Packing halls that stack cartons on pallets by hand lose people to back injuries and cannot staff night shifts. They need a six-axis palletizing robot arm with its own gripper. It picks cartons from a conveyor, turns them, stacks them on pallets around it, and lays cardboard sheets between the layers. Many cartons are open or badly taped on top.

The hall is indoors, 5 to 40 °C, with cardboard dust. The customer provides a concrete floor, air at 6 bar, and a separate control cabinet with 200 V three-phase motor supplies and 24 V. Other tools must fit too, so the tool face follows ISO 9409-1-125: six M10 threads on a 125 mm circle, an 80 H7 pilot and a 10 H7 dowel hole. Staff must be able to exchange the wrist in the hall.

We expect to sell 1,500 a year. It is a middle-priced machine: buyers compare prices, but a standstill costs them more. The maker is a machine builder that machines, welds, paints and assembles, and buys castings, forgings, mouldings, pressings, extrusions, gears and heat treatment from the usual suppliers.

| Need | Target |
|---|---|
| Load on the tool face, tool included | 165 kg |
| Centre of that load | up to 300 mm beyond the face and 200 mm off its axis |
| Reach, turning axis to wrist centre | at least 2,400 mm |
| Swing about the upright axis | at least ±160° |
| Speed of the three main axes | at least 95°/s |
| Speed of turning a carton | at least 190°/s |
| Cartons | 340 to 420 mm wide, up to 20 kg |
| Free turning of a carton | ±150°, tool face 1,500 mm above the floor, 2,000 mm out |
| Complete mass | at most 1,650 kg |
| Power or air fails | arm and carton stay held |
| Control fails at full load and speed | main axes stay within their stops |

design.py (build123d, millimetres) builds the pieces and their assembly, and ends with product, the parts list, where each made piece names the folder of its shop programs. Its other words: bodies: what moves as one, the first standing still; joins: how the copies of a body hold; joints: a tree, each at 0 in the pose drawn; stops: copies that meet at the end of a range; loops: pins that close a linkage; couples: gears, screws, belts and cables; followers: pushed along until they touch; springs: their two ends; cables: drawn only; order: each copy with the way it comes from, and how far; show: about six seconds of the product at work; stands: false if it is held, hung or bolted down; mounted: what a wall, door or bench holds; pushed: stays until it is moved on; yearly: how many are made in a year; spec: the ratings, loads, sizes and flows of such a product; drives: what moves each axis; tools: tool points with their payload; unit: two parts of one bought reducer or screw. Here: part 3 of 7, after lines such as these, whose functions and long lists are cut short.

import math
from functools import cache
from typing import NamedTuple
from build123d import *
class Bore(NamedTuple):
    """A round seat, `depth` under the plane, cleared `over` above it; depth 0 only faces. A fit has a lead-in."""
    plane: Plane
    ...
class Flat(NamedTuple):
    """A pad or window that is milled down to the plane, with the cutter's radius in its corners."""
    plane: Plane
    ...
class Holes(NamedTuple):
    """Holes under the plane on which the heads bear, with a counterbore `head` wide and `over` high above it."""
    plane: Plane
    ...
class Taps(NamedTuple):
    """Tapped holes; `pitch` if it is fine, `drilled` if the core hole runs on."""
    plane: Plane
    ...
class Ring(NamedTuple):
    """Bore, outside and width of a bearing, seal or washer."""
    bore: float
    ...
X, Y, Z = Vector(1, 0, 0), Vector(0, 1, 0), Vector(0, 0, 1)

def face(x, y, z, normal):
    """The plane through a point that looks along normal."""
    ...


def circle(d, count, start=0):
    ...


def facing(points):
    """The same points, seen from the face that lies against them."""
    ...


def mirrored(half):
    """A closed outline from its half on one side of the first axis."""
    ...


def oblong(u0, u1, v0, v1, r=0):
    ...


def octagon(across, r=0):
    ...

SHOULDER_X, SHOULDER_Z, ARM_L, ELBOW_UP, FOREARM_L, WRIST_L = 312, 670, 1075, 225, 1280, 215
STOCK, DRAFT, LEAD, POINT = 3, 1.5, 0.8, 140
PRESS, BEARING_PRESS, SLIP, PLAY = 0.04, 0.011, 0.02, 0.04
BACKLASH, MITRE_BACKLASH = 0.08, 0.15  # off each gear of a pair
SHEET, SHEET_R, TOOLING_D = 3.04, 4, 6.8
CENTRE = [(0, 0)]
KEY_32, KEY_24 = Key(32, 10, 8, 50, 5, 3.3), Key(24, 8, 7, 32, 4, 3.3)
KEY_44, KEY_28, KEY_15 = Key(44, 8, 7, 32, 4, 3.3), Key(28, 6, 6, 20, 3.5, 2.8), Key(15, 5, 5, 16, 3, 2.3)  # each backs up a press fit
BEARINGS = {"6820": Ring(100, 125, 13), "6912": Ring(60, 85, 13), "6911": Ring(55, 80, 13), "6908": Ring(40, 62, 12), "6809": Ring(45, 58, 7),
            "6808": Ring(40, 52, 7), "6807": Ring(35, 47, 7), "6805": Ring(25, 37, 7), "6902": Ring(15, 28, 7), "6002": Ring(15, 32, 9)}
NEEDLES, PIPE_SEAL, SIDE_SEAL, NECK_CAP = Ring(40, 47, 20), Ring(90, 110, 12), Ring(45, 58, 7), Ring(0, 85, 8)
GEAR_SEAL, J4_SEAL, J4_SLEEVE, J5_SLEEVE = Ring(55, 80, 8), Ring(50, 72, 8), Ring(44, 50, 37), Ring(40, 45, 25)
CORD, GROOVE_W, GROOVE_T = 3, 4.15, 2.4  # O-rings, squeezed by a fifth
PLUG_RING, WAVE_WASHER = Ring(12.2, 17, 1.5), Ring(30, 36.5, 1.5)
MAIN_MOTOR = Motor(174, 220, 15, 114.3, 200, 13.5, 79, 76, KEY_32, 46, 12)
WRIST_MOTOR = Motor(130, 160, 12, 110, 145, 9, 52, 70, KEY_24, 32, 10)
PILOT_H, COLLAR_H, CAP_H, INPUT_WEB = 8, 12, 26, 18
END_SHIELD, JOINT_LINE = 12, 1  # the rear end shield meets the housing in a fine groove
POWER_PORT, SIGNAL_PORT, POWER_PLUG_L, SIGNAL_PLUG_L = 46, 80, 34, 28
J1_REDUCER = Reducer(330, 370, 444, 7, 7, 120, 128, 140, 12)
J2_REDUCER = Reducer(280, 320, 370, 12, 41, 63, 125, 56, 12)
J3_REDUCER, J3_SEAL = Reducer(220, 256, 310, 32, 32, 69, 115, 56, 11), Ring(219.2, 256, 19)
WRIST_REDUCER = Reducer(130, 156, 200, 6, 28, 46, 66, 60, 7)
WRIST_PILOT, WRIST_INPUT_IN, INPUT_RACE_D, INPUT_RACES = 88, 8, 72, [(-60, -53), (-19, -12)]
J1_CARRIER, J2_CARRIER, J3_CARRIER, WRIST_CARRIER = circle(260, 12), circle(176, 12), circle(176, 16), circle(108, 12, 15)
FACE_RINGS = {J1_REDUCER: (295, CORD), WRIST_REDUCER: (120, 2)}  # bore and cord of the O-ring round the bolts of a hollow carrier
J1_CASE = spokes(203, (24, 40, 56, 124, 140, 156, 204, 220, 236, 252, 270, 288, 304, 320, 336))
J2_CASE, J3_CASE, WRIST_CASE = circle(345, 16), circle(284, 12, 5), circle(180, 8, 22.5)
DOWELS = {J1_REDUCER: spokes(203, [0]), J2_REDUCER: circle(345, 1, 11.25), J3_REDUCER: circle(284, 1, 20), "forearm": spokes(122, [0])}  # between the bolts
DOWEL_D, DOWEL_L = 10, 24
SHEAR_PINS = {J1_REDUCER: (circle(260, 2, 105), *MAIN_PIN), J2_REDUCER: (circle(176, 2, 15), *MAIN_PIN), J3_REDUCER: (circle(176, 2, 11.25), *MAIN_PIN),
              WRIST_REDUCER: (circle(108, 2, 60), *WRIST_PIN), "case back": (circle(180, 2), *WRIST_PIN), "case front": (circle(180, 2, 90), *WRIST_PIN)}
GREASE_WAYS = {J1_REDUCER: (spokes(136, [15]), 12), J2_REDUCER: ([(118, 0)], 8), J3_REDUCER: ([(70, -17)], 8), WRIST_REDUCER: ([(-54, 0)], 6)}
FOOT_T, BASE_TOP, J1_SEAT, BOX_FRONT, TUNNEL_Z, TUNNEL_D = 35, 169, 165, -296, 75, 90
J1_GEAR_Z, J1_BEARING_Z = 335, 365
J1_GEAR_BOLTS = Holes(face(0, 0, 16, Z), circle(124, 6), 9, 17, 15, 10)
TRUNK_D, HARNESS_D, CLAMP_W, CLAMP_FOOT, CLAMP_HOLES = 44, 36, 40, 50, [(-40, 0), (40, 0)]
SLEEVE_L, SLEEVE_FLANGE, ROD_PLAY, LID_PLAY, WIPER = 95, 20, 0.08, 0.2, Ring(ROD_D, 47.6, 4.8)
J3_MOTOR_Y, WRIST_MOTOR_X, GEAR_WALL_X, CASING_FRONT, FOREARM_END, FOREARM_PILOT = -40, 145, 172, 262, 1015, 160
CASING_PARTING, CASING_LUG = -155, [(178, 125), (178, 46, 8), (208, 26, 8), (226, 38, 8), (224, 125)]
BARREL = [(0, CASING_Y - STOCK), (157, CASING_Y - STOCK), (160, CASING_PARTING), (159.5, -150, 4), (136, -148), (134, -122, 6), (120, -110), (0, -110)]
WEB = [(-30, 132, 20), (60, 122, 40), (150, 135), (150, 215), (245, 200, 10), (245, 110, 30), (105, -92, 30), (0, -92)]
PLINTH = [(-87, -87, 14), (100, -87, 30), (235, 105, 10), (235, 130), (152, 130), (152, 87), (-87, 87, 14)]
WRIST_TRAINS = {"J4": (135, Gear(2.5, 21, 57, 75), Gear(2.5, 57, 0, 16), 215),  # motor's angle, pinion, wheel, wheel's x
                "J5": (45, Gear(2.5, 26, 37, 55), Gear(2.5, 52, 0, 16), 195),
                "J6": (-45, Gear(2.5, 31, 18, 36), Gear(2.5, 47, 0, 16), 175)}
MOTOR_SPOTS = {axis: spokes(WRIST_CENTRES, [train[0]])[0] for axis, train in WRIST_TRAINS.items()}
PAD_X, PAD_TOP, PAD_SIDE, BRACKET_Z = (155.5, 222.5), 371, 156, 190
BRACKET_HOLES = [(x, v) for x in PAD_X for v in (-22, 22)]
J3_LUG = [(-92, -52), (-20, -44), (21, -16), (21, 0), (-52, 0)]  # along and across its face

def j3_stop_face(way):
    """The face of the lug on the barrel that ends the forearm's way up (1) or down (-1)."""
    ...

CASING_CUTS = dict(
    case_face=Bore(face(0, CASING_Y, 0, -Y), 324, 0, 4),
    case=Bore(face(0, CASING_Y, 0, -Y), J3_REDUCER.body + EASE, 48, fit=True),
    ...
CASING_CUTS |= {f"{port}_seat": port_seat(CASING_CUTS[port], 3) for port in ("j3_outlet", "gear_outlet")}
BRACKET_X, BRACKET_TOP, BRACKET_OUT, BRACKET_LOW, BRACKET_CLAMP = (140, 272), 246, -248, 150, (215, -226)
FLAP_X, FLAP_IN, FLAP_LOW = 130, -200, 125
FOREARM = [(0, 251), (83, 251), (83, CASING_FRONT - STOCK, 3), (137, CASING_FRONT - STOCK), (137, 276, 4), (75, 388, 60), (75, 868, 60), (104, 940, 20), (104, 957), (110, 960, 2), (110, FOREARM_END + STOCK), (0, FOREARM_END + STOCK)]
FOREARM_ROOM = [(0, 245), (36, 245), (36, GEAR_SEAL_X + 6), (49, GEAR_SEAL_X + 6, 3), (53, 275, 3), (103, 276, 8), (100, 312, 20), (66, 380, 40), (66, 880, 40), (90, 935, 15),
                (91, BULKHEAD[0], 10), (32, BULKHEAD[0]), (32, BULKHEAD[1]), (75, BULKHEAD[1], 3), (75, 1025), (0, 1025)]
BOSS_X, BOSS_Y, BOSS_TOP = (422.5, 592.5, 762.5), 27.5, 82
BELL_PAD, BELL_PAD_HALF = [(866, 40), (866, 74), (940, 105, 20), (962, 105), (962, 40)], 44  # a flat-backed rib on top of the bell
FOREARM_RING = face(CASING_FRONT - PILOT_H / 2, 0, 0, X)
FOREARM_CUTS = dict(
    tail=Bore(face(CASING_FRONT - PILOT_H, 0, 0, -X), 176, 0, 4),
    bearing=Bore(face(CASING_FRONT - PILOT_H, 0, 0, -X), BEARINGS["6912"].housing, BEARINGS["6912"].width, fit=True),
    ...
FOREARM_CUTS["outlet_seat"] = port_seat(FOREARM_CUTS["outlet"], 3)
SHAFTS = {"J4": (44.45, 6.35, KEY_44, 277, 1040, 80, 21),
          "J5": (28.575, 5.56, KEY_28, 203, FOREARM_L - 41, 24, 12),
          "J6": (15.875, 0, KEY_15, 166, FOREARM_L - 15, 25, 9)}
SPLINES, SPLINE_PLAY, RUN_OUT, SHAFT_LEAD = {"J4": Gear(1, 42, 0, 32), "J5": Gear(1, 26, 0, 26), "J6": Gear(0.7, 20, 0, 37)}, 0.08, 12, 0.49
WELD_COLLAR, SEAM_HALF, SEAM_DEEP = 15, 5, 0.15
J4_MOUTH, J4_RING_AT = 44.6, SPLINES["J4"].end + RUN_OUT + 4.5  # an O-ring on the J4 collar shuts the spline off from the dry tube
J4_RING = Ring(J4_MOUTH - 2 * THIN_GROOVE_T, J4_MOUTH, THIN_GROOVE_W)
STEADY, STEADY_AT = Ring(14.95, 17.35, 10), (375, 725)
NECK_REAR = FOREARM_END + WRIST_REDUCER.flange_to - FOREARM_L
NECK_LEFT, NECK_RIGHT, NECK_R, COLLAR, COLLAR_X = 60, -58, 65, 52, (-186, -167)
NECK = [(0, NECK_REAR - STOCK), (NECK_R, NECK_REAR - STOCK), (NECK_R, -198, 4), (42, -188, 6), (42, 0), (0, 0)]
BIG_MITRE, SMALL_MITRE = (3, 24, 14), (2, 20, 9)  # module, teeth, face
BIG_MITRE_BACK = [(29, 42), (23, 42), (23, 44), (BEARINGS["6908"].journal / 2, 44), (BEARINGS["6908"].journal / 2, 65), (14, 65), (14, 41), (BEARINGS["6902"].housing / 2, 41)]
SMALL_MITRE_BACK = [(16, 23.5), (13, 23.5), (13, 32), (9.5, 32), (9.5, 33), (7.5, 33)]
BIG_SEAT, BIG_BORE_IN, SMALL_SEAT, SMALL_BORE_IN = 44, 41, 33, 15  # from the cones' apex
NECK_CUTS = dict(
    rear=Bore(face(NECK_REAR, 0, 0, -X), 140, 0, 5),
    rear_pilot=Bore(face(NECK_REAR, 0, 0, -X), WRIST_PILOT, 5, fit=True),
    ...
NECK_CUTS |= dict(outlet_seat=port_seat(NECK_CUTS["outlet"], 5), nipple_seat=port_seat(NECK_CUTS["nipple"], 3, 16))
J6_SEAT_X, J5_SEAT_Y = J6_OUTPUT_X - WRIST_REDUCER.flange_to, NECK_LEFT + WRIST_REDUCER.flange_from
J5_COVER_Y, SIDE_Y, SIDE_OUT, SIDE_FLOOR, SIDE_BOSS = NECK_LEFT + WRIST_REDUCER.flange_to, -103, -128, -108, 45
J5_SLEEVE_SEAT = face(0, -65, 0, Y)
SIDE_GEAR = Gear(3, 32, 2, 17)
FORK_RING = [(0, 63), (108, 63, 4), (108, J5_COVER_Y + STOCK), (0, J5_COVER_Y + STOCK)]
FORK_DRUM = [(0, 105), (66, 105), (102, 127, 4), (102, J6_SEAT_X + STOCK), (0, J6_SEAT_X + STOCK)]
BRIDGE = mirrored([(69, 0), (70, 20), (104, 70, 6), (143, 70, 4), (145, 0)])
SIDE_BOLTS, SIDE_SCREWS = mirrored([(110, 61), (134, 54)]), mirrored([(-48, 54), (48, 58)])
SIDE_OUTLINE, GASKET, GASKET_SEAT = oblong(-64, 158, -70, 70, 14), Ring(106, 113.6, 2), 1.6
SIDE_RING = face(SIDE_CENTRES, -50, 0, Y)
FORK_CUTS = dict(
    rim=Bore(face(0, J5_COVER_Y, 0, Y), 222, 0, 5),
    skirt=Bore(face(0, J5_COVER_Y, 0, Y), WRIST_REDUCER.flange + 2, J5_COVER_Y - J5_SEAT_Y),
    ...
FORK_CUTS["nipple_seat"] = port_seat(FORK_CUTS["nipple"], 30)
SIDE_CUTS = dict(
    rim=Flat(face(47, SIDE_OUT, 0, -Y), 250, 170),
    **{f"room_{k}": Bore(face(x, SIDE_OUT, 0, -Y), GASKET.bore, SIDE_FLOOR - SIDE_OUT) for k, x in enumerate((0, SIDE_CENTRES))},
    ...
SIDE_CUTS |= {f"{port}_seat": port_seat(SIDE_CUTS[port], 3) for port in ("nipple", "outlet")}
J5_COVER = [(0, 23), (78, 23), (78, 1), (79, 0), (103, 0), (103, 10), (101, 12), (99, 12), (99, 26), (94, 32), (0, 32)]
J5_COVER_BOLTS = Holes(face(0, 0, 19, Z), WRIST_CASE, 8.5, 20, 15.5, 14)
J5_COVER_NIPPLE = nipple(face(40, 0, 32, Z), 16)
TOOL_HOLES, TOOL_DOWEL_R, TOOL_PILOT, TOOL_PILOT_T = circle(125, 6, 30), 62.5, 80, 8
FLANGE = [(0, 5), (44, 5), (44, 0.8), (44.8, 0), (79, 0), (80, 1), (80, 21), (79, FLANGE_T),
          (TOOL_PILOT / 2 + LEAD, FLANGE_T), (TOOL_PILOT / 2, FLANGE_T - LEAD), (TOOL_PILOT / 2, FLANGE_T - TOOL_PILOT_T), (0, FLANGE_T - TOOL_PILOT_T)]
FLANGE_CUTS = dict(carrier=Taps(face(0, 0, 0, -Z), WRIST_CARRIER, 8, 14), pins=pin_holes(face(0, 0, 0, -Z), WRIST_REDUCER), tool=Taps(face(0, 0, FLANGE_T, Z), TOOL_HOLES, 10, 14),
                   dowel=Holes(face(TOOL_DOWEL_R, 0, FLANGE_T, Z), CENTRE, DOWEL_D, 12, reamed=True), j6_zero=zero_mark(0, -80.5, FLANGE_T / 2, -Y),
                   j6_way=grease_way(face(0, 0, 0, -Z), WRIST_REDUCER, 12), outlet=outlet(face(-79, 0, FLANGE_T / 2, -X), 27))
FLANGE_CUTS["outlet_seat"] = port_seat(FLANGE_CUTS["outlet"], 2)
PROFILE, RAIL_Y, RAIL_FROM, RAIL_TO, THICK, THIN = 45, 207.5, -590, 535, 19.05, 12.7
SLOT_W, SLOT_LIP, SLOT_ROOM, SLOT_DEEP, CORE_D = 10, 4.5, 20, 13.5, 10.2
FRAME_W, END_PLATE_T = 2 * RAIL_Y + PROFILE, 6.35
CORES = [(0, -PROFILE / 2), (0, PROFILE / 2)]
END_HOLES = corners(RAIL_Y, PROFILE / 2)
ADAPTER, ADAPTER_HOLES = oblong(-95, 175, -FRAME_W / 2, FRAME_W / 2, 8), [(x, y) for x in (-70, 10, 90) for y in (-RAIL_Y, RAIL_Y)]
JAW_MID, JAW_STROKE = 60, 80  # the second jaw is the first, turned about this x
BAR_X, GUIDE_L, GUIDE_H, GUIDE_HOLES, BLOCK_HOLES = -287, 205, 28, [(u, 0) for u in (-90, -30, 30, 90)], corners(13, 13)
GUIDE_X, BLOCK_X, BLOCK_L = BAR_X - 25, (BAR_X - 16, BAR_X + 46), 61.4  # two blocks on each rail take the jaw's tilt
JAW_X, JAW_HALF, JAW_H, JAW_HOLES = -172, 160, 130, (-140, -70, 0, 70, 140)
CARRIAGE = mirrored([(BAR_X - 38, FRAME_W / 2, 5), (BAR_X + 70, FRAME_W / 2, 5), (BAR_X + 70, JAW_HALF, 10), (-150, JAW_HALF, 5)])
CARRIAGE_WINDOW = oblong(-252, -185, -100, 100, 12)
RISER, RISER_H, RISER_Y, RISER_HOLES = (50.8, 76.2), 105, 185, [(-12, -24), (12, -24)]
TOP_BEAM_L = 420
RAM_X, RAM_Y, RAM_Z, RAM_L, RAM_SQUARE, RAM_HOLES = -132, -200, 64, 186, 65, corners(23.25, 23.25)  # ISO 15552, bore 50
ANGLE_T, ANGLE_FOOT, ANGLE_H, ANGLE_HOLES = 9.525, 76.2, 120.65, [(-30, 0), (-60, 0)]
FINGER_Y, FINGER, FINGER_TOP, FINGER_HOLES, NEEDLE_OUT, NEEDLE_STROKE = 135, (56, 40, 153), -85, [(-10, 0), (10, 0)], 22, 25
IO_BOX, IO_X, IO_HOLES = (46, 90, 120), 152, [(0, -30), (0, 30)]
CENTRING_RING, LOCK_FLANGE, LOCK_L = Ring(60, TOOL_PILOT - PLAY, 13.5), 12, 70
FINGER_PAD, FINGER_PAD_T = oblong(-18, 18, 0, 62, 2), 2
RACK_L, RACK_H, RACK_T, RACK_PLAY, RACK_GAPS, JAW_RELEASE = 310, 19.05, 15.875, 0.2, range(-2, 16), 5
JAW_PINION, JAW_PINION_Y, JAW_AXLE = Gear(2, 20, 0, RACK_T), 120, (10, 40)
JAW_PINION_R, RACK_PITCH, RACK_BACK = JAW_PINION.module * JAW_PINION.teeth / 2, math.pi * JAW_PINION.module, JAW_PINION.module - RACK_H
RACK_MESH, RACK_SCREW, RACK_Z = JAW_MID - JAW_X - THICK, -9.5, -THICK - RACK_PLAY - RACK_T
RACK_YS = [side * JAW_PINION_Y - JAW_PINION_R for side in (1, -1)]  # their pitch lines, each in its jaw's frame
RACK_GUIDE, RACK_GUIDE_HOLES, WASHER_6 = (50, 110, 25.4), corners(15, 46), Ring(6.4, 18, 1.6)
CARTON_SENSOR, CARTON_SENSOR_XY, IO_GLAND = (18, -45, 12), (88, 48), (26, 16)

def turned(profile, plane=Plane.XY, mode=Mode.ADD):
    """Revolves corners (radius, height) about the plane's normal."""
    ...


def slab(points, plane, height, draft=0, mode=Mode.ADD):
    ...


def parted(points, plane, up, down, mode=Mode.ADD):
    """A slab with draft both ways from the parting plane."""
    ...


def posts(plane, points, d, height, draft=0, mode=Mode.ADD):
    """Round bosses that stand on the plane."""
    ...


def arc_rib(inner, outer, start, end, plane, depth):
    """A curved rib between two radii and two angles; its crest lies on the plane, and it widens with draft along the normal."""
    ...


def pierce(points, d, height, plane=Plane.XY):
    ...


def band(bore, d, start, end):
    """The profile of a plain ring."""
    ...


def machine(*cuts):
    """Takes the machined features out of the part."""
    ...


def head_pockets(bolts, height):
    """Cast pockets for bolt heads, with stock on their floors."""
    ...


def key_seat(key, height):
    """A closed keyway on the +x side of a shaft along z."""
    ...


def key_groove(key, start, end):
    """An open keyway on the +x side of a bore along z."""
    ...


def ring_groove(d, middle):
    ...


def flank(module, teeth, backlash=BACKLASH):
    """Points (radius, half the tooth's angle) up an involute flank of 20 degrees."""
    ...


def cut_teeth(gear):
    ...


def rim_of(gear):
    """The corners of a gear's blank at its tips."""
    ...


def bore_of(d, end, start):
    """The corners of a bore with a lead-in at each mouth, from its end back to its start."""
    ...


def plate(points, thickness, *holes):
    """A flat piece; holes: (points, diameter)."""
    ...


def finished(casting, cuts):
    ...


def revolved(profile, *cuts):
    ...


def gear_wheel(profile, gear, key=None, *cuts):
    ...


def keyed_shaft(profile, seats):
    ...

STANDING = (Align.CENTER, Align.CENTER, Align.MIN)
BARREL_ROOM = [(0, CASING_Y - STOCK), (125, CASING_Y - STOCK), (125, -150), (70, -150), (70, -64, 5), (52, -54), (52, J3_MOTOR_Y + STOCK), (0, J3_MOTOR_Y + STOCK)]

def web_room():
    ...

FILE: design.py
@cache
def elbow_casing_casting():
    with BuildPart() as part:
        elbow, motors = face(0, 0, 0, Y), list(MOTOR_SPOTS.values())
        wall = face(WRIST_MOTOR_X + STOCK, 0, ELBOW_UP, X)
        turned(BARREL, elbow)
        posts(face(0, CASING_PARTING, 0, Y), [(u, -v) for u, v in J3_CASE], 33, 40, 4)  # bosses over the reducer's bolts
        arc_rib(130, 155, 65, 112, face(0, CASING_PARTING + 36, 0, -Y), 34)
        for way in (-1, 1):
            lug = [j3_stop_face(way).from_local_coords((u, 0, v)) for u, v in J3_LUG]
            parted([(p.X, p.Z, 3) for p in lug], face(0, CASING_PARTING, 0, -Y), 39, 0)
        posts(face(163, 100, 315, Y), CENTRE, 26, PAD_SIDE - 100, DRAFT)  # boss beside the motor plate
        parted(WEB, face(0, CASING_PARTING, 0, -Y), 0, 70)
        parted(PLINTH, face(0, -115, 0, -Y), 0, 115 + J3_MOTOR_Y - STOCK)
        slab(oblong(-84, 84, -84, 84, 14), face(0, J3_MOTOR_Y - STOCK, 0, Y), 2 * STOCK, DRAFT)
        posts(face(0, -115, 0, Y), [(-88, 0), (-45, -98)], 28, 58, DRAFT)
        slab(CASING_LUG, face(0, 100, 0, -Y), 20)
        slab(oblong(-140, 140, -140, 140, 20), wall, GEAR_WALL_X - WRIST_MOTOR_X - STOCK)  # motor plate
        turned([(0, 10), (141, 10), (139, 96), (137, 98), (137, CASING_FRONT - WRIST_MOTOR_X), (0, CASING_FRONT - WRIST_MOTOR_X)], wall)
        posts(wall, motors, 112, 94)
        for y, z in motors:
            slab(oblong(y - 65, y + 65, z - 65, z + 65, 14), wall.offset(-2 * STOCK), 2 * STOCK)
        for x in PAD_X:
            back = max(x - 12, WRIST_MOTOR_X + 1)
            slab(oblong(back, x + 12, -53, 53, 10), face(0, 0, PAD_TOP - 30, Z), 30)
            slab(oblong(back, x + 12, -43, 43, 10), face(0, PAD_SIDE - 30, ELBOW_UP, Y), 30)
            slab(oblong(back, x + 12, -34, 34, 10), face(0, 45 - PAD_SIDE, BRACKET_Z, -Y), 45)
        for port, stock in ((CASING_CUTS["gear_nipple"], 0), (CASING_CUTS["gear_outlet"], 2)):
            posts(port.plane.offset(8 - port.drilled), CENTRE, 28, port.drilled - 8 + stock)
        turned(BARREL_ROOM, elbow, Mode.SUBTRACT)
        add(web_room(), mode=Mode.SUBTRACT)
        turned([(0, 24), (84, 24), (84, 100), (77, 100), (77, 120), (0, 120)], wall, Mode.SUBTRACT)  # gear room
        for axis, spot in MOTOR_SPOTS.items():
            pinion = WRIST_TRAINS[axis][1]
            pierce([spot], 2 * rim_of(pinion)[0][0] + 9, COLLAR_H + pinion.end + 7, wall.offset(-2 * STOCK))
            pierce([spot], 50, 109, wall.offset(-2 * STOCK))
    return part.part


def make_elbow_casing():
    return finished(elbow_casing_casting(), CASING_CUTS)


def make_harness_bracket():
    """A leg on the casing's side, a shelf over the harness and a flap behind it."""
    outer, under = SHEET_R + SHEET, BRACKET_TOP - SHEET
    rear, front = BRACKET_X
    with BuildPart() as part:
        slab([(-PAD_SIDE, BRACKET_LOW), (-PAD_SIDE, BRACKET_TOP, outer), (BRACKET_OUT, BRACKET_TOP), (BRACKET_OUT, under),
              (-PAD_SIDE - SHEET, under, SHEET_R), (-PAD_SIDE - SHEET, BRACKET_LOW)], face(rear, 0, 0, X), front - rear)
        slab([(rear, under), (rear, BRACKET_TOP), (FLAP_X, BRACKET_TOP, outer), (FLAP_X, FLAP_LOW), (FLAP_X + SHEET, FLAP_LOW),
              (FLAP_X + SHEET, under, SHEET_R)], face(0, FLAP_IN, 0, -Y), FLAP_IN - BRACKET_OUT)
        pierce(BRACKET_HOLES, 9, SHEET, CASING_CUTS["bracket"].plane)
        pierce(CLAMP_HOLES, 6.6, SHEET, face(*BRACKET_CLAMP, under, Z))
    return part.part


def bell_pad():
    with BuildPart(mode=Mode.PRIVATE) as pad:
        slab(BELL_PAD, face(0, BELL_PAD_HALF, 0, -Y), 2 * BELL_PAD_HALF)
        slab(oblong(BELL_PAD[0][0], FOREARM_END, -BELL_PAD_HALF, BELL_PAD_HALF, 20), Plane.XY.offset(BELL_PAD[0][1]), 70, 8, Mode.INTERSECT)
    return pad.part


@cache
def forearm_casting():
    with BuildPart() as part:
        turned(FOREARM, face(0, 0, 0, X))
        add(bell_pad())
        turned(FOREARM_ROOM, face(0, 0, 0, X), Mode.SUBTRACT)
        head_pockets(FOREARM_CUTS["bolts"], 50)
        posts(face(0, 0, 54, Z), FOREARM_CUTS["bosses"].points, 25, BOSS_TOP - 54, 3)
        posts(FOREARM_CUTS["clips"].plane.offset(56 - BOSS_TOP), FOREARM_CUTS["clips"].points, 18, BOSS_TOP - 56, 3)
        for x in BOSS_X:
            slab(oblong(x - 8, x + 8, -BOSS_Y, BOSS_Y), face(0, 0, 67, Z), BOSS_TOP - 69, 3)
    return part.part


def make_forearm():
    with BuildPart() as part:
        add(forearm_casting())
        turned(band(FOREARM_PILOT - PLAY, 290, CASING_FRONT - 12, CASING_FRONT), face(0, 0, 0, X), Mode.SUBTRACT)
        ring_groove(FOREARM_PILOT, FOREARM_RING)
        machine(*FOREARM_CUTS.values())
    return part.part


def pinion_blank(axis):
    gear, hub = WRIST_TRAINS[axis][1], 20
    end = max(gear.end, WRIST_MOTOR.reach - COLLAR_H + 2)
    nose = [(hub, gear.end), (hub, end)] if end > gear.end else []
    return [(hub - 1, 0), (hub, 1), (hub, gear.start), *rim_of(gear), *nose, *bore_of(KEY_24.shaft, end, 0)]


# Each centre gear runs on two bearings: J4 in the forearm, 50 apart; J5 in the J4 hub, 48 apart; J6 between the casing and the J5 wheel
# A wave washer in the casing takes up the end play of all three, against the forearm's shoulder
J4_HUB, J4_NOSE, J5_HUB, J5_NOSE, J6_HUB = (BEARINGS[number].journal / 2 for number in ("6912", "6911", "6808", "6807", "6805"))
J4_NEST, J4_THROAT, J5_NEST = (BEARINGS[number].housing / 2 for number in ("6808", "6807", "6805"))
J4_BORE, J5_BORE, J6_BORE = (spline.module * (spline.teeth - 2) / 2 for spline in SPLINES.values())
J4_NOSE_AT, J5_NOSE_AT = 89, 68
WHEEL_BLANKS = {
    "J4": [(26.5, 0), *rim_of(WRIST_TRAINS["J4"][2]), (33, 16), (33, 39), (J4_HUB, 39), (J4_HUB, 52), (29.5, 53), (29.5, J4_NOSE_AT), (J4_NOSE, J4_NOSE_AT), (J4_NOSE, 114), (26, 118),
           (23, 118), (J4_MOUTH / 2, 116), (J4_MOUTH / 2, 93), (J4_BORE, 90), (J4_BORE, 58), (J4_THROAT, 58), (J4_THROAT, 7.5), (24, 7), (J4_NEST, 7), (J4_NEST, 0.5)],
    "J5": [(19, 0), *rim_of(WRIST_TRAINS["J5"][2]), (21.5, 16), (21.5, 20), (J5_HUB, 20), (J5_HUB, 27), (19, 29), (19, J5_NOSE_AT), (J5_NOSE, J5_NOSE_AT), (J5_NOSE, 75), (17, 76),
           (15.5, 76), (14.8, 74), (14.8, 33), (J5_BORE, 30), (J5_BORE, 8), (17.2, 8), (17.2, 7), (J5_NEST, 7), (J5_NEST, 0.5)],
    "J6": [(12, -10), (J6_HUB, -9.5), (J6_HUB, -3), (14, -3), (14, 0), *rim_of(WRIST_TRAINS["J6"][2]), (14, 16), (14, 20), (J6_HUB, 20), (J6_HUB, 26.5), (12, 27), (9, 27), (J6_BORE, 24), (J6_BORE, -10)]}


def make_j4_pinion():
    return gear_wheel(pinion_blank("J4"), WRIST_TRAINS["J4"][1], KEY_24)


def make_j5_pinion():
    return gear_wheel(pinion_blank("J5"), WRIST_TRAINS["J5"][1], KEY_24)


def make_j6_pinion():
    return gear_wheel(pinion_blank("J6"), WRIST_TRAINS["J6"][1], KEY_24)


def spline_flank(spline):
    """One side of a tooth's space in the hub, from inside the bore to its floor."""
    *side, (tip, last) = flank(spline.module, spline.teeth)
    return [(r * math.cos(a), r * math.sin(a) + SPLINE_PLAY / 2) for r, a in (*side, (tip + SPLINE_PLAY, last))]


def centre_gear(axis):
    blank, spline = WHEEL_BLANKS[axis], SPLINES[axis]
    with BuildPart() as part:
        add(gear_wheel(blank, WRIST_TRAINS[axis][2]))
        with BuildSketch(mode=Mode.PRIVATE) as space:
            with BuildLine():
                left, right = Spline(*spline_flank(spline)), Spline(*facing(spline_flank(spline)))
                Line(left @ 0, right @ 0)
                Line(left @ 1, right @ 1)
            make_face()
        with BuildSketch():
            with PolarLocations(0, spline.teeth):
                add(space.sketch)
        extrude(amount=max(z for _, z in blank), both=True, mode=Mode.SUBTRACT)
    return part.part


def make_j4_centre_gear():
    return centre_gear("J4")


def make_j5_centre_gear():
    return centre_gear("J5")


def make_j6_centre_gear():
    return centre_gear("J6")


def shaft_seats(axis):
    _, _, key, start, end, _, from_front = SHAFTS[axis]
    return [(key, end - start - from_front)]


def weld_at(axis):
    return SPLINES[axis].end + RUN_OUT + WELD_COLLAR

def spline_grooves(axis):
    """Each groove with its start: the neck in which the hob runs out, and the J4 collar's O-ring groove."""
    spline = SPLINES[axis]
    neck = Ring(spline.module * (spline.teeth - 2.6), SHAFTS[axis][0], RUN_OUT)
    return [(neck, spline.end)] + [(J4_RING, J4_RING_AT - J4_RING.width / 2)] * (axis == "J4")


def spline_blank(axis):
    """A lead-in, the teeth, and a collar with the shaft's own section."""
    (d, wall, *_), spline, end = SHAFTS[axis], SPLINES[axis], weld_at(axis)
    tip, neck, inner = rim_of(spline)[0][0], spline_grooves(axis)[0][0].bore / 2, d / 2 - wall
    inside = [(inner, end), (inner, 0.5), (inner + 0.5, 0)] if wall else [(0, end), (0, 0)]
    return [(neck, 0), (tip, 3), (tip, end - WELD_COLLAR - 1), (d / 2, end - WELD_COLLAR + 1), (d / 2, end), *inside]


def grind_seam(axis):
    (d, wall, *_), span = SHAFTS[axis], (weld_at(axis) - SEAM_HALF, weld_at(axis) + SEAM_HALF)
    turned(band(d - 2 * SEAM_DEEP, d + 1, *span), mode=Mode.SUBTRACT)
    if wall:
        turned(band(0, d - 2 * (wall - SEAM_DEEP), *span), mode=Mode.SUBTRACT)


def spline_end(axis):
    with BuildPart() as part:
        turned(spline_blank(axis))
        for groove, start in spline_grooves(axis):
            turned(band(groove.bore, groove.d + 1, start, start + groove.width), mode=Mode.SUBTRACT)
        cut_teeth(SPLINES[axis])
        grind_seam(axis)
    return part.part


def make_j4_spline_end():
    return spline_end("J4")


def make_j5_spline_end():
    return spline_end("J5")


def make_j6_spline_end():
    return spline_end("J6")


def drive_shaft(axis):
    """Drawn tube or bar: the front is pressed into its gear up to a step, the splined tail slides in its gear, so that it comes out with the wrist."""
    d, wall, key, start, end, front, _ = SHAFTS[axis]
    inner, seat, weld, length = d / 2 - wall if wall else 0, key.seat / 2, weld_at(axis), end - start
    with BuildPart() as part:
        add(keyed_shaft([(inner, weld), (d / 2, weld), (d / 2, length - front), (seat, length - front), (seat, length - 1), (d / 2 - SHAFT_LEAD, length), (inner, length)], shaft_seats(axis)))
        grind_seam(axis)
        if axis == "J6":
            for z in STEADY_AT:
                turned(band(STEADY.bore, d + 1, z - 0.1, z + STEADY.width + 0.1), mode=Mode.SUBTRACT)
    return part.part


def sleeve_profile(ring):
    """A hardened track for a lip seal, with a cone that lifts the lip onto it."""
    r = (ring.d - SLIP) / 2
    return [(r, 0), (r, ring.width - 3), (r - 1.5, ring.width), *bore_of(ring.bore, ring.width, 0)]


def make_j4_seal_sleeve():
    return revolved(sleeve_profile(J4_SLEEVE))


def make_j5_seal_sleeve():
    return revolved(sleeve_profile(J5_SLEEVE))


def make_j4_shaft():
    return drive_shaft("J4")


def make_j5_shaft():
    return drive_shaft("J5")


def make_j6_shaft():
    return drive_shaft("J6")


# ================================================================ wrist
NECK_ROOM = [(0, NECK_REAR - 5), (28, NECK_REAR - 5), (28, 2 - BIG_SEAT), (41, 2 - BIG_SEAT, 3), (41, 70), (0, 70)]
HEAD_ROOM = [(0, NECK_RIGHT - 5), (26, NECK_RIGHT - 5), (26, -38), (40, -36), (40, NECK_LEFT + 5), (0, NECK_LEFT + 5)]


@cache
def wrist_neck_casting():
    with BuildPart() as part:
        along, across = face(0, 0, 0, X), face(0, 0, 0, Y)
        turned(NECK, along)
        turned(band(0, 2 * NECK_R, NECK_RIGHT - STOCK, NECK_LEFT + STOCK), across)
        for way in (Z, -Z):
            slab(oblong(*COLLAR_X, -COLLAR, COLLAR, 4), face(0, 0, 0, way), COLLAR, DRAFT)
        turned(NECK_ROOM, along, Mode.SUBTRACT)
        turned(HEAD_ROOM, across, Mode.SUBTRACT)
    return part.part


def make_wrist_neck():
    return finished(wrist_neck_casting(), NECK_CUTS)


def bridge():
    with BuildPart(mode=Mode.PRIVATE) as part:
        slab(BRIDGE, face(0, 120, 0, -Y), 240)
        parted(oblong(0, 200, SIDE_Y - 4, J5_SEAT_Y - 2), Plane.XY, 80, 80, Mode.INTERSECT)
    return part.part


@cache
def wrist_fork_casting():
    with BuildPart() as part:
        turned(FORK_RING, face(0, 0, 0, Y))
        turned(FORK_DRUM, face(0, 0, 0, X))
        add(bridge())
        turned([(0, 61), (75, 61), (75, J5_SEAT_Y + STOCK), (98, J5_SEAT_Y + STOCK), (98, 112), (0, 112)], face(0, 0, 0, Y), Mode.SUBTRACT)
        pierce(CENTRE, 150, 30, face(J6_SEAT_X - 18, 0, 0, X))
    return part.part


def make_wrist_fork():
    return finished(wrist_fork_casting(), FORK_CUTS)


def make_j5_cover():
    return revolved(J5_COVER, J5_COVER_BOLTS, J5_COVER_NIPPLE)


@cache
def side_case_casting():
    with BuildPart() as part:
        slab(SIDE_OUTLINE, face(0, SIDE_OUT - STOCK, 0, Y), SIDE_Y - SIDE_OUT + 2 * STOCK, DRAFT)
        posts(face(0, SIDE_Y, 0, Y), SIDE_CUTS["ways"].points, SIDE_BOSS + 8, -SIDE_Y - SMALL_SEAT + STOCK, DRAFT)
        posts(face(0, SIDE_OUT - STOCK, 0, Y), SIDE_CUTS["ways"].points, 103, SIDE_FLOOR - SIDE_OUT, 3, Mode.SUBTRACT)
        posts(face(0, SIDE_FLOOR - STOCK, 0, Y), SIDE_CUTS["ways"].points, 21, 68, DRAFT, Mode.SUBTRACT)
    return part.part


def make_side_case():
    with BuildPart() as part:
        add(side_case_casting())
        with BuildSketch(face(0, SIDE_Y, 0, Y)):
            Rectangle(400, 200)
            with Locations(*SIDE_CUTS["ways"].points):
                Circle(SIDE_BOSS / 2, mode=Mode.SUBTRACT)
        extrude(amount=80, mode=Mode.SUBTRACT)
        ring_groove(SIDE_SEAL.bore, SIDE_RING)
        turned(band(J5_SLEEVE.bore + PRESS, SIDE_BOSS + 2, 0, 40), J5_SLEEVE_SEAT, Mode.SUBTRACT)
        machine(*SIDE_CUTS.values())
    return part.part


def make_side_gasket():
    with BuildPart() as part:
        posts(Plane.XY, SIDE_CUTS["ways"].points, GASKET.d, GASKET.width)
        pierce(SIDE_CUTS["ways"].points, GASKET.bore, GASKET.width)
    return part.part


def make_side_cover():
    return plate(SIDE_OUTLINE, SHEET, (SIDE_BOLTS + SIDE_CUTS["guide"].points, 9), (SIDE_SCREWS, 6.6))


def stepped(*steps):
    """The profile of a solid shaft from (diameter, length) steps, with chamfered ends."""
    profile, z = [], 0
    for d, length in steps:
        profile += [(d / 2, z), (d / 2, z + length)]
        z += length
    first, last = profile[0][0], profile[-1][0]
    return [(0, 0), (first - 0.5, 0), (first, 0.5), *profile[1:-1], (last, z - 0.5), (last - 0.5, z), (0, z)]


# Short shafts of the wrist: profile, key seats. A stub's collar stops on its reducer's input, over a shim that is picked to set the mitres' backlash
J5_STUB = stepped((KEY_28.seat, 24), (54, 2.5), (KEY_44.seat, 40.5)), [(KEY_28, 12), (KEY_44, 47)]
J6_STUB = stepped((KEY_15.seat, 18), (KEY_44.seat, 56.5), (54, 2.5)), [(KEY_15, 9), (KEY_44, 38)]
CROSS_SHAFT = stepped((KEY_15.seat, 27), (19.05, 57), (KEY_15.seat, 26)), [(KEY_15, 9), (KEY_15, 101)]
SIDE_GEAR_BLANK = [(11, 0), (11, SIDE_GEAR.start), *rim_of(SIDE_GEAR), *bore_of(KEY_15.shaft, SIDE_GEAR.end, 0)]


def make_j5_stub_shaft():
    return keyed_shaft(*J5_STUB)


def make_j6_stub_shaft():
    return keyed_shaft(*J6_STUB)


def make_cross_shaft():
    return keyed_shaft(*CROSS_SHAFT)


def make_side_gear():
    return gear_wheel(SIDE_GEAR_BLANK, SIDE_GEAR, KEY_15)


def make_tool_flange():
    return revolved(FLANGE, *FLANGE_CUTS.values())


# ================================================================ gripper
def profile_section(cells):
    """A slotted profile 45 wide and one or two cells high, across x."""
    half, centres = PROFILE / 2, CORES if cells == 2 else CENTRE
    slot = mirrored([(half + 1, SLOT_W / 2), (half - SLOT_LIP, SLOT_W / 2), (half - SLOT_LIP, SLOT_ROOM / 2), (half - 10, SLOT_ROOM / 2), (half - SLOT_DEEP, 6)])
    with BuildSketch(face(0, 0, 0, X), mode=Mode.PRIVATE) as section:
        RectangleRounded(PROFILE, cells * PROFILE, 3)
        for _, v in centres:
            with Locations(*[Pos(0, v) * Rot(0, 0, a) for a in (0, 90, 180, 270) if v * math.sin(math.radians(a)) > -1]):
                Polygon(*slot, align=None, mode=Mode.SUBTRACT)
        with Locations(*centres):
            Circle(CORE_D / 2, mode=Mode.SUBTRACT)
        if cells == 2:
            RectangleRounded(37, 19, 3, mode=Mode.SUBTRACT)
    return section.sketch


def profile_bar(cells, length, *cuts):
    with BuildPart() as part:
        extrude(profile_section(cells), length)
        machine(*cuts)
    return part.part


RAIL_L = RAIL_TO - RAIL_FROM
RAIL_TAPS = [Taps(face(0, 0, 0, -X), CORES, 12, 30), Taps(face(RAIL_L, 0, 0, X), CORES, 12, 30)]
END_BEAM_BOLTS = Holes(face(FRAME_W / 2, PROFILE / 2 - SLOT_DEEP, 0, Y), END_HOLES, 13.5, PROFILE - SLOT_DEEP + 1, 19, SLOT_DEEP + 1)
ADAPTER_CUTS = dict(rails=Holes(face(0, 0, THICK, Z), ADAPTER_HOLES, 9, THICK + 1),
                    flange=Holes(face(0, 0, THICK, Z), TOOL_HOLES, 11, THICK + 1),
                    dowel=Holes(face(-TOOL_DOWEL_R, 0, THICK, Z), CENTRE, DOWEL_D, THICK + 1, reamed=True),
                    pilot=Bore(face(0, 0, THICK, Z), TOOL_PILOT, 6, fit=True),
                    box=Taps(face(IO_X, -140, THICK, Z), IO_HOLES, 6, 14),
                    axle=Holes(face(JAW_MID, JAW_PINION_Y, THICK, Z), CENTRE, JAW_AXLE[0], THICK + 1, reamed=True),
                    guide=Taps(face(JAW_MID, JAW_PINION_Y, THICK, Z), RACK_GUIDE_HOLES, 6, THICK + 2),
                    sensor=Taps(face(*CARTON_SENSOR_XY, THICK, Z), CENTRE, CARTON_SENSOR[0], THICK + 2, 1))
CARRIAGE_CUTS = dict(blocks=Holes(face(0, 0, THIN - 5, Z), [(x + u, y + v) for x in BLOCK_X for y in (-RAIL_Y, RAIL_Y) for u, v in BLOCK_HOLES], 4.5, 9, 8, 6),
                     risers=Holes(face(BAR_X, 0, THIN, Z), [(u, way * (RISER_Y + v)) for way in (-1, 1) for u, v in RISER_HOLES], 9, THIN + 1),
                     jaw=Holes(face(JAW_X + THICK / 2, 0, THIN, Z), [(0, y) for y in JAW_HOLES], 9, THIN + 1))
JAW_CUTS = dict(top=Taps(face(0, 0, THICK / 2, Y), [(u, 0) for u in JAW_HOLES], 8, 20),
                fingers=Taps(face(0, 20 - JAW_H, THICK, Z), [(y + u, v) for y in (-FINGER_Y, FINGER_Y) for u, v in FINGER_HOLES], 6, THICK + 2),
                rack=Holes(face(0, RACK_Z + RACK_T / 2 + THICK - GUIDE_H, THICK, Z), [(y + RACK_SCREW, 0) for y in RACK_YS], 6.6, THICK + 1))
RACK_TAP = Taps(face(0, RACK_SCREW, RACK_T / 2, -X), CENTRE, 6, 18)
JAW_PINION_BLANK = [*rim_of(JAW_PINION), *bore_of(JAW_AXLE[0] + ROD_PLAY, RACK_T, 0)]
RACK_CHANNEL = face(0, 0, RACK_GUIDE[2] - RACK_T - 2 * RACK_PLAY, Z)
RACK_GUIDE_CUTS = dict(channel=Flat(RACK_CHANNEL, RACK_GUIDE[0] + 44, 2 * (JAW_PINION_R - RACK_BACK) + RACK_PLAY, RACK_T + 2 * RACK_PLAY, 19.05),
                       axle=Holes(RACK_CHANNEL, CENTRE, JAW_AXLE[0] + 0.1, 6), screws=Holes(face(0, 0, RACK_GUIDE[2], Z), RACK_GUIDE_HOLES, 6.6, RACK_GUIDE[2] + 1))
RISER_CUTS = [Taps(face(0, 0, 0, -Z), [(u, -v) for u, v in RISER_HOLES], 8, 20), Taps(face(0, 0, RISER_H, Z), CENTRE, 8, 22),
              Taps(face(-RISER[0] / 2, -RAM_Y - RISER_Y, RAM_Z + THICK - GUIDE_H - THIN, -X), CENTRE, 16, 36, 1.5)]
TOP_BEAM_BOLTS = Holes(face(TOP_BEAM_L / 2, 0, PROFILE / 2 - SLOT_DEEP, Z), [(-RISER_Y, 0), (RISER_Y, 0)], 9, PROFILE - SLOT_DEEP + 1, 15, SLOT_DEEP + 1)
ANGLE_CUTS = dict(foot=Holes(face(0, -RAIL_Y - RAM_Y, ANGLE_T, Z), ANGLE_HOLES, 9, ANGLE_T + 1),
                  ram=Holes(face(-ANGLE_T, 0, RAM_Z + THICK, -X), RAM_HOLES, 9, ANGLE_T + 1),
                  collar=Holes(face(0, 0, RAM_Z + THICK, X), CENTRE, 40.5, ANGLE_T + 1))
ANGLE, ANGLE_END = [(0, 0), (0, ANGLE_H), (-ANGLE_T, ANGLE_H), (-ANGLE_T, ANGLE_T), (-ANGLE_FOOT, ANGLE_T), (-ANGLE_FOOT, 0)], face(0, RAM_SQUARE / 2, 0, -Y)
JAW_OUTLINE = oblong(-JAW_HALF, JAW_HALF, -JAW_H, 0)


def make_gripper_rail():
    return profile_bar(2, RAIL_L, *RAIL_TAPS)


def make_end_beam():
    return profile_bar(2, FRAME_W, END_BEAM_BOLTS)


def make_top_beam():
    return profile_bar(1, TOP_BEAM_L, TOP_BEAM_BOLTS)


def make_end_plate():
    return plate(oblong(-FRAME_W / 2, FRAME_W / 2, -PROFILE, PROFILE, 3), END_PLATE_T, (END_HOLES, 13.5))


def make_adapter_plate():
    return finished(plate(ADAPTER, THICK), ADAPTER_CUTS)


CENTRING = [*stepped((CENTRING_RING.d, CENTRING_RING.width))[1:-1], *bore_of(CENTRING_RING.bore, CENTRING_RING.width, 0)]


def make_centring_ring():
    return revolved(CENTRING)


def make_finger_pad():
    return plate(FINGER_PAD, FINGER_PAD_T)


def carriage_blank():
    with BuildPart() as part:
        slab(CARRIAGE, Plane.XY, THIN)
        slab(CARRIAGE_WINDOW, Plane.XY, THIN, mode=Mode.SUBTRACT)
    return part.part


def make_carriage_plate():
    return finished(carriage_blank(), CARRIAGE_CUTS)


def make_jaw_plate():
    return finished(plate(JAW_OUTLINE, THICK), JAW_CUTS)


def make_jaw_rack():
    """Its pitch line lies on the x axis, and its teeth point to +y."""
    m, lean = JAW_PINION.module, math.tan(math.radians(20))
    side = [((RACK_PITCH / 2 + BACKLASH) / 2 + v * lean, v) for v in (-1.25 * m, m + 1)]
    with BuildPart() as part:
        slab(oblong(0, RACK_L, RACK_BACK, m), Plane.XY, RACK_T)
        gap = slab(side + [(-u, v) for u, v in reversed(side)], Plane.XY, RACK_T, mode=Mode.PRIVATE)
        with Locations(*[(RACK_MESH + k * RACK_PITCH, 0) for k in RACK_GAPS]):
            add(gap, mode=Mode.SUBTRACT)
        machine(RACK_TAP)
    return part.part


def make_jaw_pinion():
    return gear_wheel(JAW_PINION_BLANK, JAW_PINION)


def rack_guide_blank():
    with BuildPart() as part:
        Box(*RACK_GUIDE, align=STANDING)
    return part.part


def make_rack_guide():
    return finished(rack_guide_blank(), RACK_GUIDE_CUTS)


def make_riser():
    with BuildPart() as part:
        Box(*RISER, RISER_H, align=STANDING)
        machine(*RISER_CUTS)
    return part.part


def make_cylinder_bracket():
    with BuildPart() as part:
        slab(ANGLE, ANGLE_END, RAM_SQUARE)
        machine(*ANGLE_CUTS.values())
    return part.part


# ================================================================ bought units
def motor_ports(motor):
    """Keyed sockets for power with brake, and for the encoder, on one corner flat."""
    flat = Plane(Rot(0, 0, 45) * Plane((motor.square / 2, 0, 0), -Z, X).location)
    return [Taps(flat, [(POWER_PORT, 0)], 23, 10, 1, 11), Taps(flat, [(SIGNAL_PORT, 0)], 17, 10, 1, 11)]


def motor_bolts(motor):
    return Holes(face(0, 0, -motor.flange, -Z), circle(motor.circle, 4, 45), motor.hole, motor.flange)


def shaft_end(motor):
    return Taps(face(0, 0, motor.reach, Z), CENTRE, motor.end_thread, 26)


def motor_seats(motor):
    """Where the two rotor bearings start."""
    return (-14, 8 - motor.length)


def motor_race(motor):
    return Ring(motor.key.shaft + 8, motor.key.shaft + 36, 15)


@cache
def make_motor_stator(motor):
    """Housing with its winding; the mounting face lies on z = 0 and the shaft points to +z."""
    half, race, back = motor.square / 2, motor_race(motor), -motor.length
    with BuildPart() as part:
        slab(octagon(motor.square, 2), Plane.XY.offset(back), END_SHIELD)
        slab(octagon(motor.square - 2 * JOINT_LINE, 2), Plane.XY.offset(back + END_SHIELD), JOINT_LINE)
        slab(octagon(motor.square, 2), face(0, 0, 0, -Z), motor.length - END_SHIELD - JOINT_LINE)
        slab(oblong(-half, half, -half, half, 14), Plane.XY.offset(-motor.flange), motor.flange)
        Cylinder((motor.pilot - PLAY) / 2, PILOT_H, align=STANDING)
        ring_groove(motor.pilot, Plane.XY.offset(PILOT_H / 2))
        gap, seat = race.bore / 2 + 0.5, race.d / 2
        turned([(0, PILOT_H), (gap, PILOT_H), (gap, 1), (seat, 1), (seat, -16), (0.55 * half, -16), (0.55 * half, back + 62), (0.8 * half, back + 62),
                (0.8 * half, back + 25), (seat, back + 25), (seat, back + 8), (gap, back + 8), (gap, back), (0, back)], mode=Mode.SUBTRACT)
        pierce(motor_bolts(motor).points, motor.hole, motor.flange, Plane.XY.offset(-motor.flange))
        machine(*motor_ports(motor))
    return part.part


@cache
def make_motor_rotor(motor):
    shaft, seat, magnets, back = motor.key.shaft / 2, motor_race(motor).bore / 2, 0.275 * motor.square - 1, -motor.length
    with BuildPart() as part:
        turned([(0, motor.reach), (shaft - 1, motor.reach), (shaft, motor.reach - 1), (shaft, COLLAR_H), (seat, COLLAR_H), (seat, -20), (magnets, -20), (magnets, back + 66),
                (seat, back + 66), (seat, back + 54), (magnets, back + 54), (magnets, back + 48), (seat, back + 48), (seat, back + 4), (5, back + 4),
                (5, back - 10), (24, back - 10), (24, back - 12), (0, back - 12)])
        key_seat(motor.key, motor.key_at)
        machine(shaft_end(motor))
    return part.part


@cache
def make_motor_brake(motor):
    """Coil, springs and pressure plates round the rotor's brake disc."""
    with BuildPart() as part:
        turned(band(motor_race(motor).bore + 4, 0.8 * motor.square, 25 - motor.length, 62 - motor.length))
        turned(band(0, 0.55 * motor.square + 2, 47.7 - motor.length, 54.3 - motor.length), mode=Mode.SUBTRACT)
    return part.part


@cache
def make_motor_encoder(motor):
    """The cap with its reading head, over the rotor's code disc."""
    with BuildPart() as part:
        back = face(0, 0, -motor.length, -Z)
        slab(octagon(motor.cap, 2), back, CAP_H)
        pierce(CENTRE, 52, 14, back)
    return part.part


@cache
def make_ring(ring, play=0):
    return revolved(band(ring.bore + play, ring.d, 0, ring.width))


@cache
def make_plug(thread, length):
    with BuildPart() as part:
        r = thread / 2
        turned([(0, -8), (r, -8), (r, 0), (r + 3, 0), (r + 3, 14, 1), (r + 1, 15), (r + 1, length - 8), (r - 3, length), (0, length)])
    return part.part


def main_bearing(reducer):
    return Ring(reducer.carrier - reducer.race / 2, reducer.carrier + 2 * reducer.race, 2 * reducer.race)


def main_seats(reducer):
    """Where the two angular main bearings start."""
    return (-reducer.nose - 6 - 2 * reducer.race, 4 - reducer.length)


# Bolt circles of each reducer: in its case, in its carrier
REDUCER_BOLTS = {
    J1_REDUCER: (Taps(face(0, 0, -J1_REDUCER.flange_to, -Z), J1_CASE, 12, 27), Holes(face(0, 0, -100, -Z), J1_CARRIER, 17.5, 101, 26, 30)),
    J2_REDUCER: (Holes(face(0, 0, -J2_REDUCER.flange_from, Z), J2_CASE, 13.5, 23), Taps(Plane.XY, J2_CARRIER, 16, 30)),
    J3_REDUCER: (Holes(face(0, 0, -J3_REDUCER.flange_from - 13, Z), J3_CASE, 13.5, 25, 20, 14), Taps(Plane.XY, J3_CARRIER, 12, 24)),
    WRIST_REDUCER: (Holes(face(0, 0, -WRIST_REDUCER.flange_from, Z), WRIST_CASE, 9, 19), Holes(face(0, 0, -53, -Z), WRIST_CARRIER, 9, 53, 14, 14))}


def pin_sockets(of, plane):
    """Blind holes in which the shear pins slide, and which shut them in."""
    points, d, length = SHEAR_PINS[of]
    pierce(points, d + SLIP, length / 2 + 1, plane)


@cache
def make_reducer_case(reducer):
    with BuildPart() as part:
        turned(band(0, reducer.body - PLAY, -reducer.length, -reducer.nose))
        turned(band(0, reducer.flange, -reducer.flange_to, -reducer.flange_from))
        chamfer(part.edges().group_by(Axis.Z)[0], LEAD)
        turned(band(0, reducer.carrier + 1, -reducer.length, 0), mode=Mode.SUBTRACT)
        for start in main_seats(reducer):
            turned(band(0, main_bearing(reducer).d, start, start + 2 * reducer.race), mode=Mode.SUBTRACT)
        ring_groove(reducer.body, Plane.XY.offset(-reducer.flange_to - 3.5))
        machine(REDUCER_BOLTS[reducer][0])
        if reducer in DOWELS:
            pierce(DOWELS[reducer], DOWEL_D, DOWEL_L / 2 + 1, Plane.XY.offset(-reducer.flange_to))
        else:
            pin_sockets("case back", face(0, 0, -reducer.flange_to, Z))
            pin_sockets("case front", face(0, 0, -reducer.flange_from, -Z))
    return part.part


@cache
def make_reducer_carrier(reducer):
    """Both carrier plates, with the crankshafts and cycloidal discs between them."""
    with BuildPart() as part:
        turned(band(0, reducer.carrier - PLAY, 2 - reducer.length, 0))
        chamfer(part.edges().group_by(Axis.Z)[-1], LEAD)
        for start in main_seats(reducer):
            turned(band(main_bearing(reducer).bore - PLAY, reducer.body, start - PLAY, start + 2 * reducer.race + PLAY), mode=Mode.SUBTRACT)
        if reducer == WRIST_REDUCER:
            Cylinder((WRIST_PILOT - PLAY) / 2, 4, align=STANDING)
            for start, end in INPUT_RACES:
                turned(band(0, INPUT_RACE_D + PLAY, start - PLAY, end + PLAY), mode=Mode.SUBTRACT)
        turned(band(0, reducer.hollow, -reducer.length, 4 if reducer.hollow > 56 else -10), mode=Mode.SUBTRACT)
        if reducer in FACE_RINGS:
            bore, cord = FACE_RINGS[reducer]
            turned(band(bore - 0.4 * cord, bore + 2.4 * cord, -0.8 * cord, 0), mode=Mode.SUBTRACT)
        machine(REDUCER_BOLTS[reducer][1])
        pin_sockets(reducer, Plane.XY.offset(-SHEAR_PINS[reducer][2] / 2 - 1))
        pierce(*GREASE_WAYS[reducer], reducer.length, Plane.XY.offset(-reducer.length))
    return part.part


J1_INPUT_TAPS = Taps(face(0, 0, J1_SEAT - J1_GEAR_Z, -Z), J1_GEAR_BOLTS.points, 8, 17)


def make_j1_input():
    shoulder, top, seat = J1_SEAT - J1_GEAR_Z, J1_SEAT - J1_BEARING_Z - 13, BEARINGS["6820"].journal / 2
    r = (J1_REDUCER.hollow - PLAY) / 2
    return revolved([(47, -35), (r, -35), (r, shoulder), (seat, shoulder), (seat, top + 1), (seat - 1, top), (47, top)], J1_INPUT_TAPS)


@cache
def make_input_gear(motor_face):
    """The reducer's input gear, whose sleeve takes the keyed shaft of a motor that stands motor_face behind the output."""
    mouth, floor = COLLAR_H + 1 - motor_face, MAIN_MOTOR.reach - motor_face
    with BuildPart() as part:
        turned(band(0, J2_REDUCER.hollow - PLAY, mouth, -20))
        turned(band(0, KEY_32.shaft, mouth, floor), mode=Mode.SUBTRACT)
        key_groove(KEY_32, mouth, floor)
        machine(Holes(face(0, 0, floor + INPUT_WEB, Z), CENTRE, 13.5, INPUT_WEB, 20, motor_face))
    return part.part


@cache
def make_wrist_input():
    with BuildPart() as part:
        turned(band(KEY_44.shaft, WRIST_REDUCER.hollow - PLAY, 2 - WRIST_REDUCER.length, -WRIST_INPUT_IN))
        for race in INPUT_RACES:
            turned(band(KEY_44.shaft, INPUT_RACE_D, *race))  # its two ball bearings
        key_groove(KEY_44, -WRIST_REDUCER.length, 0)
    return part.part


def mitre_gear(size, back, key, key_from):
    """A straight mitre gear with its cone's apex at the origin and its hub toward +z."""
    module, teeth, width = size
    pitch, lean = module * teeth / 2, math.sqrt(0.5)
    cone = pitch / lean
    toe, root = 1 - width / cone, (pitch - 1.2 * module * lean, pitch + 1.2 * module * lean)
    side = [(r * math.cos(a) - cone, r * math.sin(a)) for r, a in flank(module, teeth / lean, MITRE_BACKLASH)]
    side[0] = (side[0][0] - 0.3, side[0][1])
    with BuildPart() as part:
        turned([(back[-1][0], root[1] * toe), (root[0] * toe, root[1] * toe), root, *back])
        sections = []
        for f in (toe + 0.005, 0.995):
            with BuildSketch(Plane((pitch * f, 0, pitch * f), (1, 0, -1), (1, 0, 1)), mode=Mode.PRIVATE) as section:
                with BuildLine():
                    left = Spline(*[(u * f, v * f) for u, v in side])
                    right = Spline(*[(u * f, -v * f) for u, v in side])
                    Line(left @ 0, right @ 0)
                    Line(left @ 1, right @ 1)
                make_face()
            sections.append(section.sketch)
        tooth = loft(sections, ruled=True, mode=Mode.PRIVATE)
        with PolarLocations(0, teeth):
            add(tooth)
        key_groove(key, key_from, max(z for _, z in back))
    return part.part


@cache
def make_large_mitre_gear():
    return mitre_gear(BIG_MITRE, BIG_MITRE_BACK, KEY_28, BIG_BORE_IN)


@cache
def make_small_mitre_gear():
    return mitre_gear(SMALL_MITRE, SMALL_MITRE_BACK, KEY_15, 10)


@cache
def make_bearing_ring(number, outer):
    bore, d, width = BEARINGS[number]
    split = bore + 0.3 * (d - bore)
    with BuildPart() as part:
        turned(band(split + 0.1, d, 0, width) if outer else band(bore, split, 0, width))
        chamfer(part.edges().filter_by(GeomType.CIRCLE).group_by(SortBy.RADIUS)[-outer], 0.3)
        if outer:
            turned(band(split - 1.3, split + 1, 0.3 * width, 0.7 * width))  # the row of balls
        else:
            turned(band(split - 1.4, d, 0.3 * width - PLAY, 0.7 * width + PLAY), mode=Mode.SUBTRACT)  # its groove
    return part.part


def make_lip_seal(ring):
    r, rim, w = ring.bore / 2, ring.d / 2, ring.width
    return revolved([(r + 1.5, 0), (rim, 0), (rim, w), (rim - 1.5, w), (rim - 1.5, 2), (r + 3, 2), (r + 2.5, w - 0.5), (r + 1.2, w - 0.5), (r, 0.7 * w), (r + 1.5, 2)])


def make_wave_washer():
    """Strip 0.4 thick; its crests stand 0.2 into the ring that they press on."""
    strip, half_wave = 0.4, WAVE_WASHER.bore / 3
    wave = [(half_wave * k, (WAVE_WASHER.width + 0.2 - strip) * (k % 2)) for k in range(-2, 3)]
    with BuildPart() as part:
        slab(wave + [(u, v + strip) for u, v in reversed(wave)], face(0, WAVE_WASHER.d, 0, -Y), 2 * WAVE_WASHER.d)
        turned(band(WAVE_WASHER.bore, WAVE_WASHER.d, -1, 3), mode=Mode.INTERSECT)
    return part.part


def make_steady_ring():
    with BuildPart() as part:
        add(make_ring(STEADY))
        slab(oblong(0, STEADY.d, -0.5, 0.5), Plane.XY, STEADY.width, mode=Mode.SUBTRACT)
    return part.part


def make_sealing_cap():
    r, w = NECK_CAP.d / 2, NECK_CAP.width
    return revolved([(0, w), (r - 0.5, w), (r, w - 0.5), (r, 0), (r - 2.5, 0), (r - 2.5, w - 2), (0, w - 2)])


@cache
def make_o_ring(bore, cord):
    with BuildPart() as part:
        Torus((bore + cord) / 2, cord / 2)
    return part.part


def ring_on(pilot):
    """Bore and cord of the O-ring that is stretched into a pilot's groove."""
    return math.floor(pilot - 2 * GROOVE_T), CORD

@cache
def make_key(key):
    with BuildPart() as part:
        with BuildSketch():
            SlotOverall(key.length, key.width)
        extrude(amount=key.height)
        chamfer(part.edges().filter_by(Plane.XY), 0.3 if key.width < 10 else 0.5)
    return part.part


def hexagon(across):
    return circle(across / math.cos(math.pi / 6), 6)
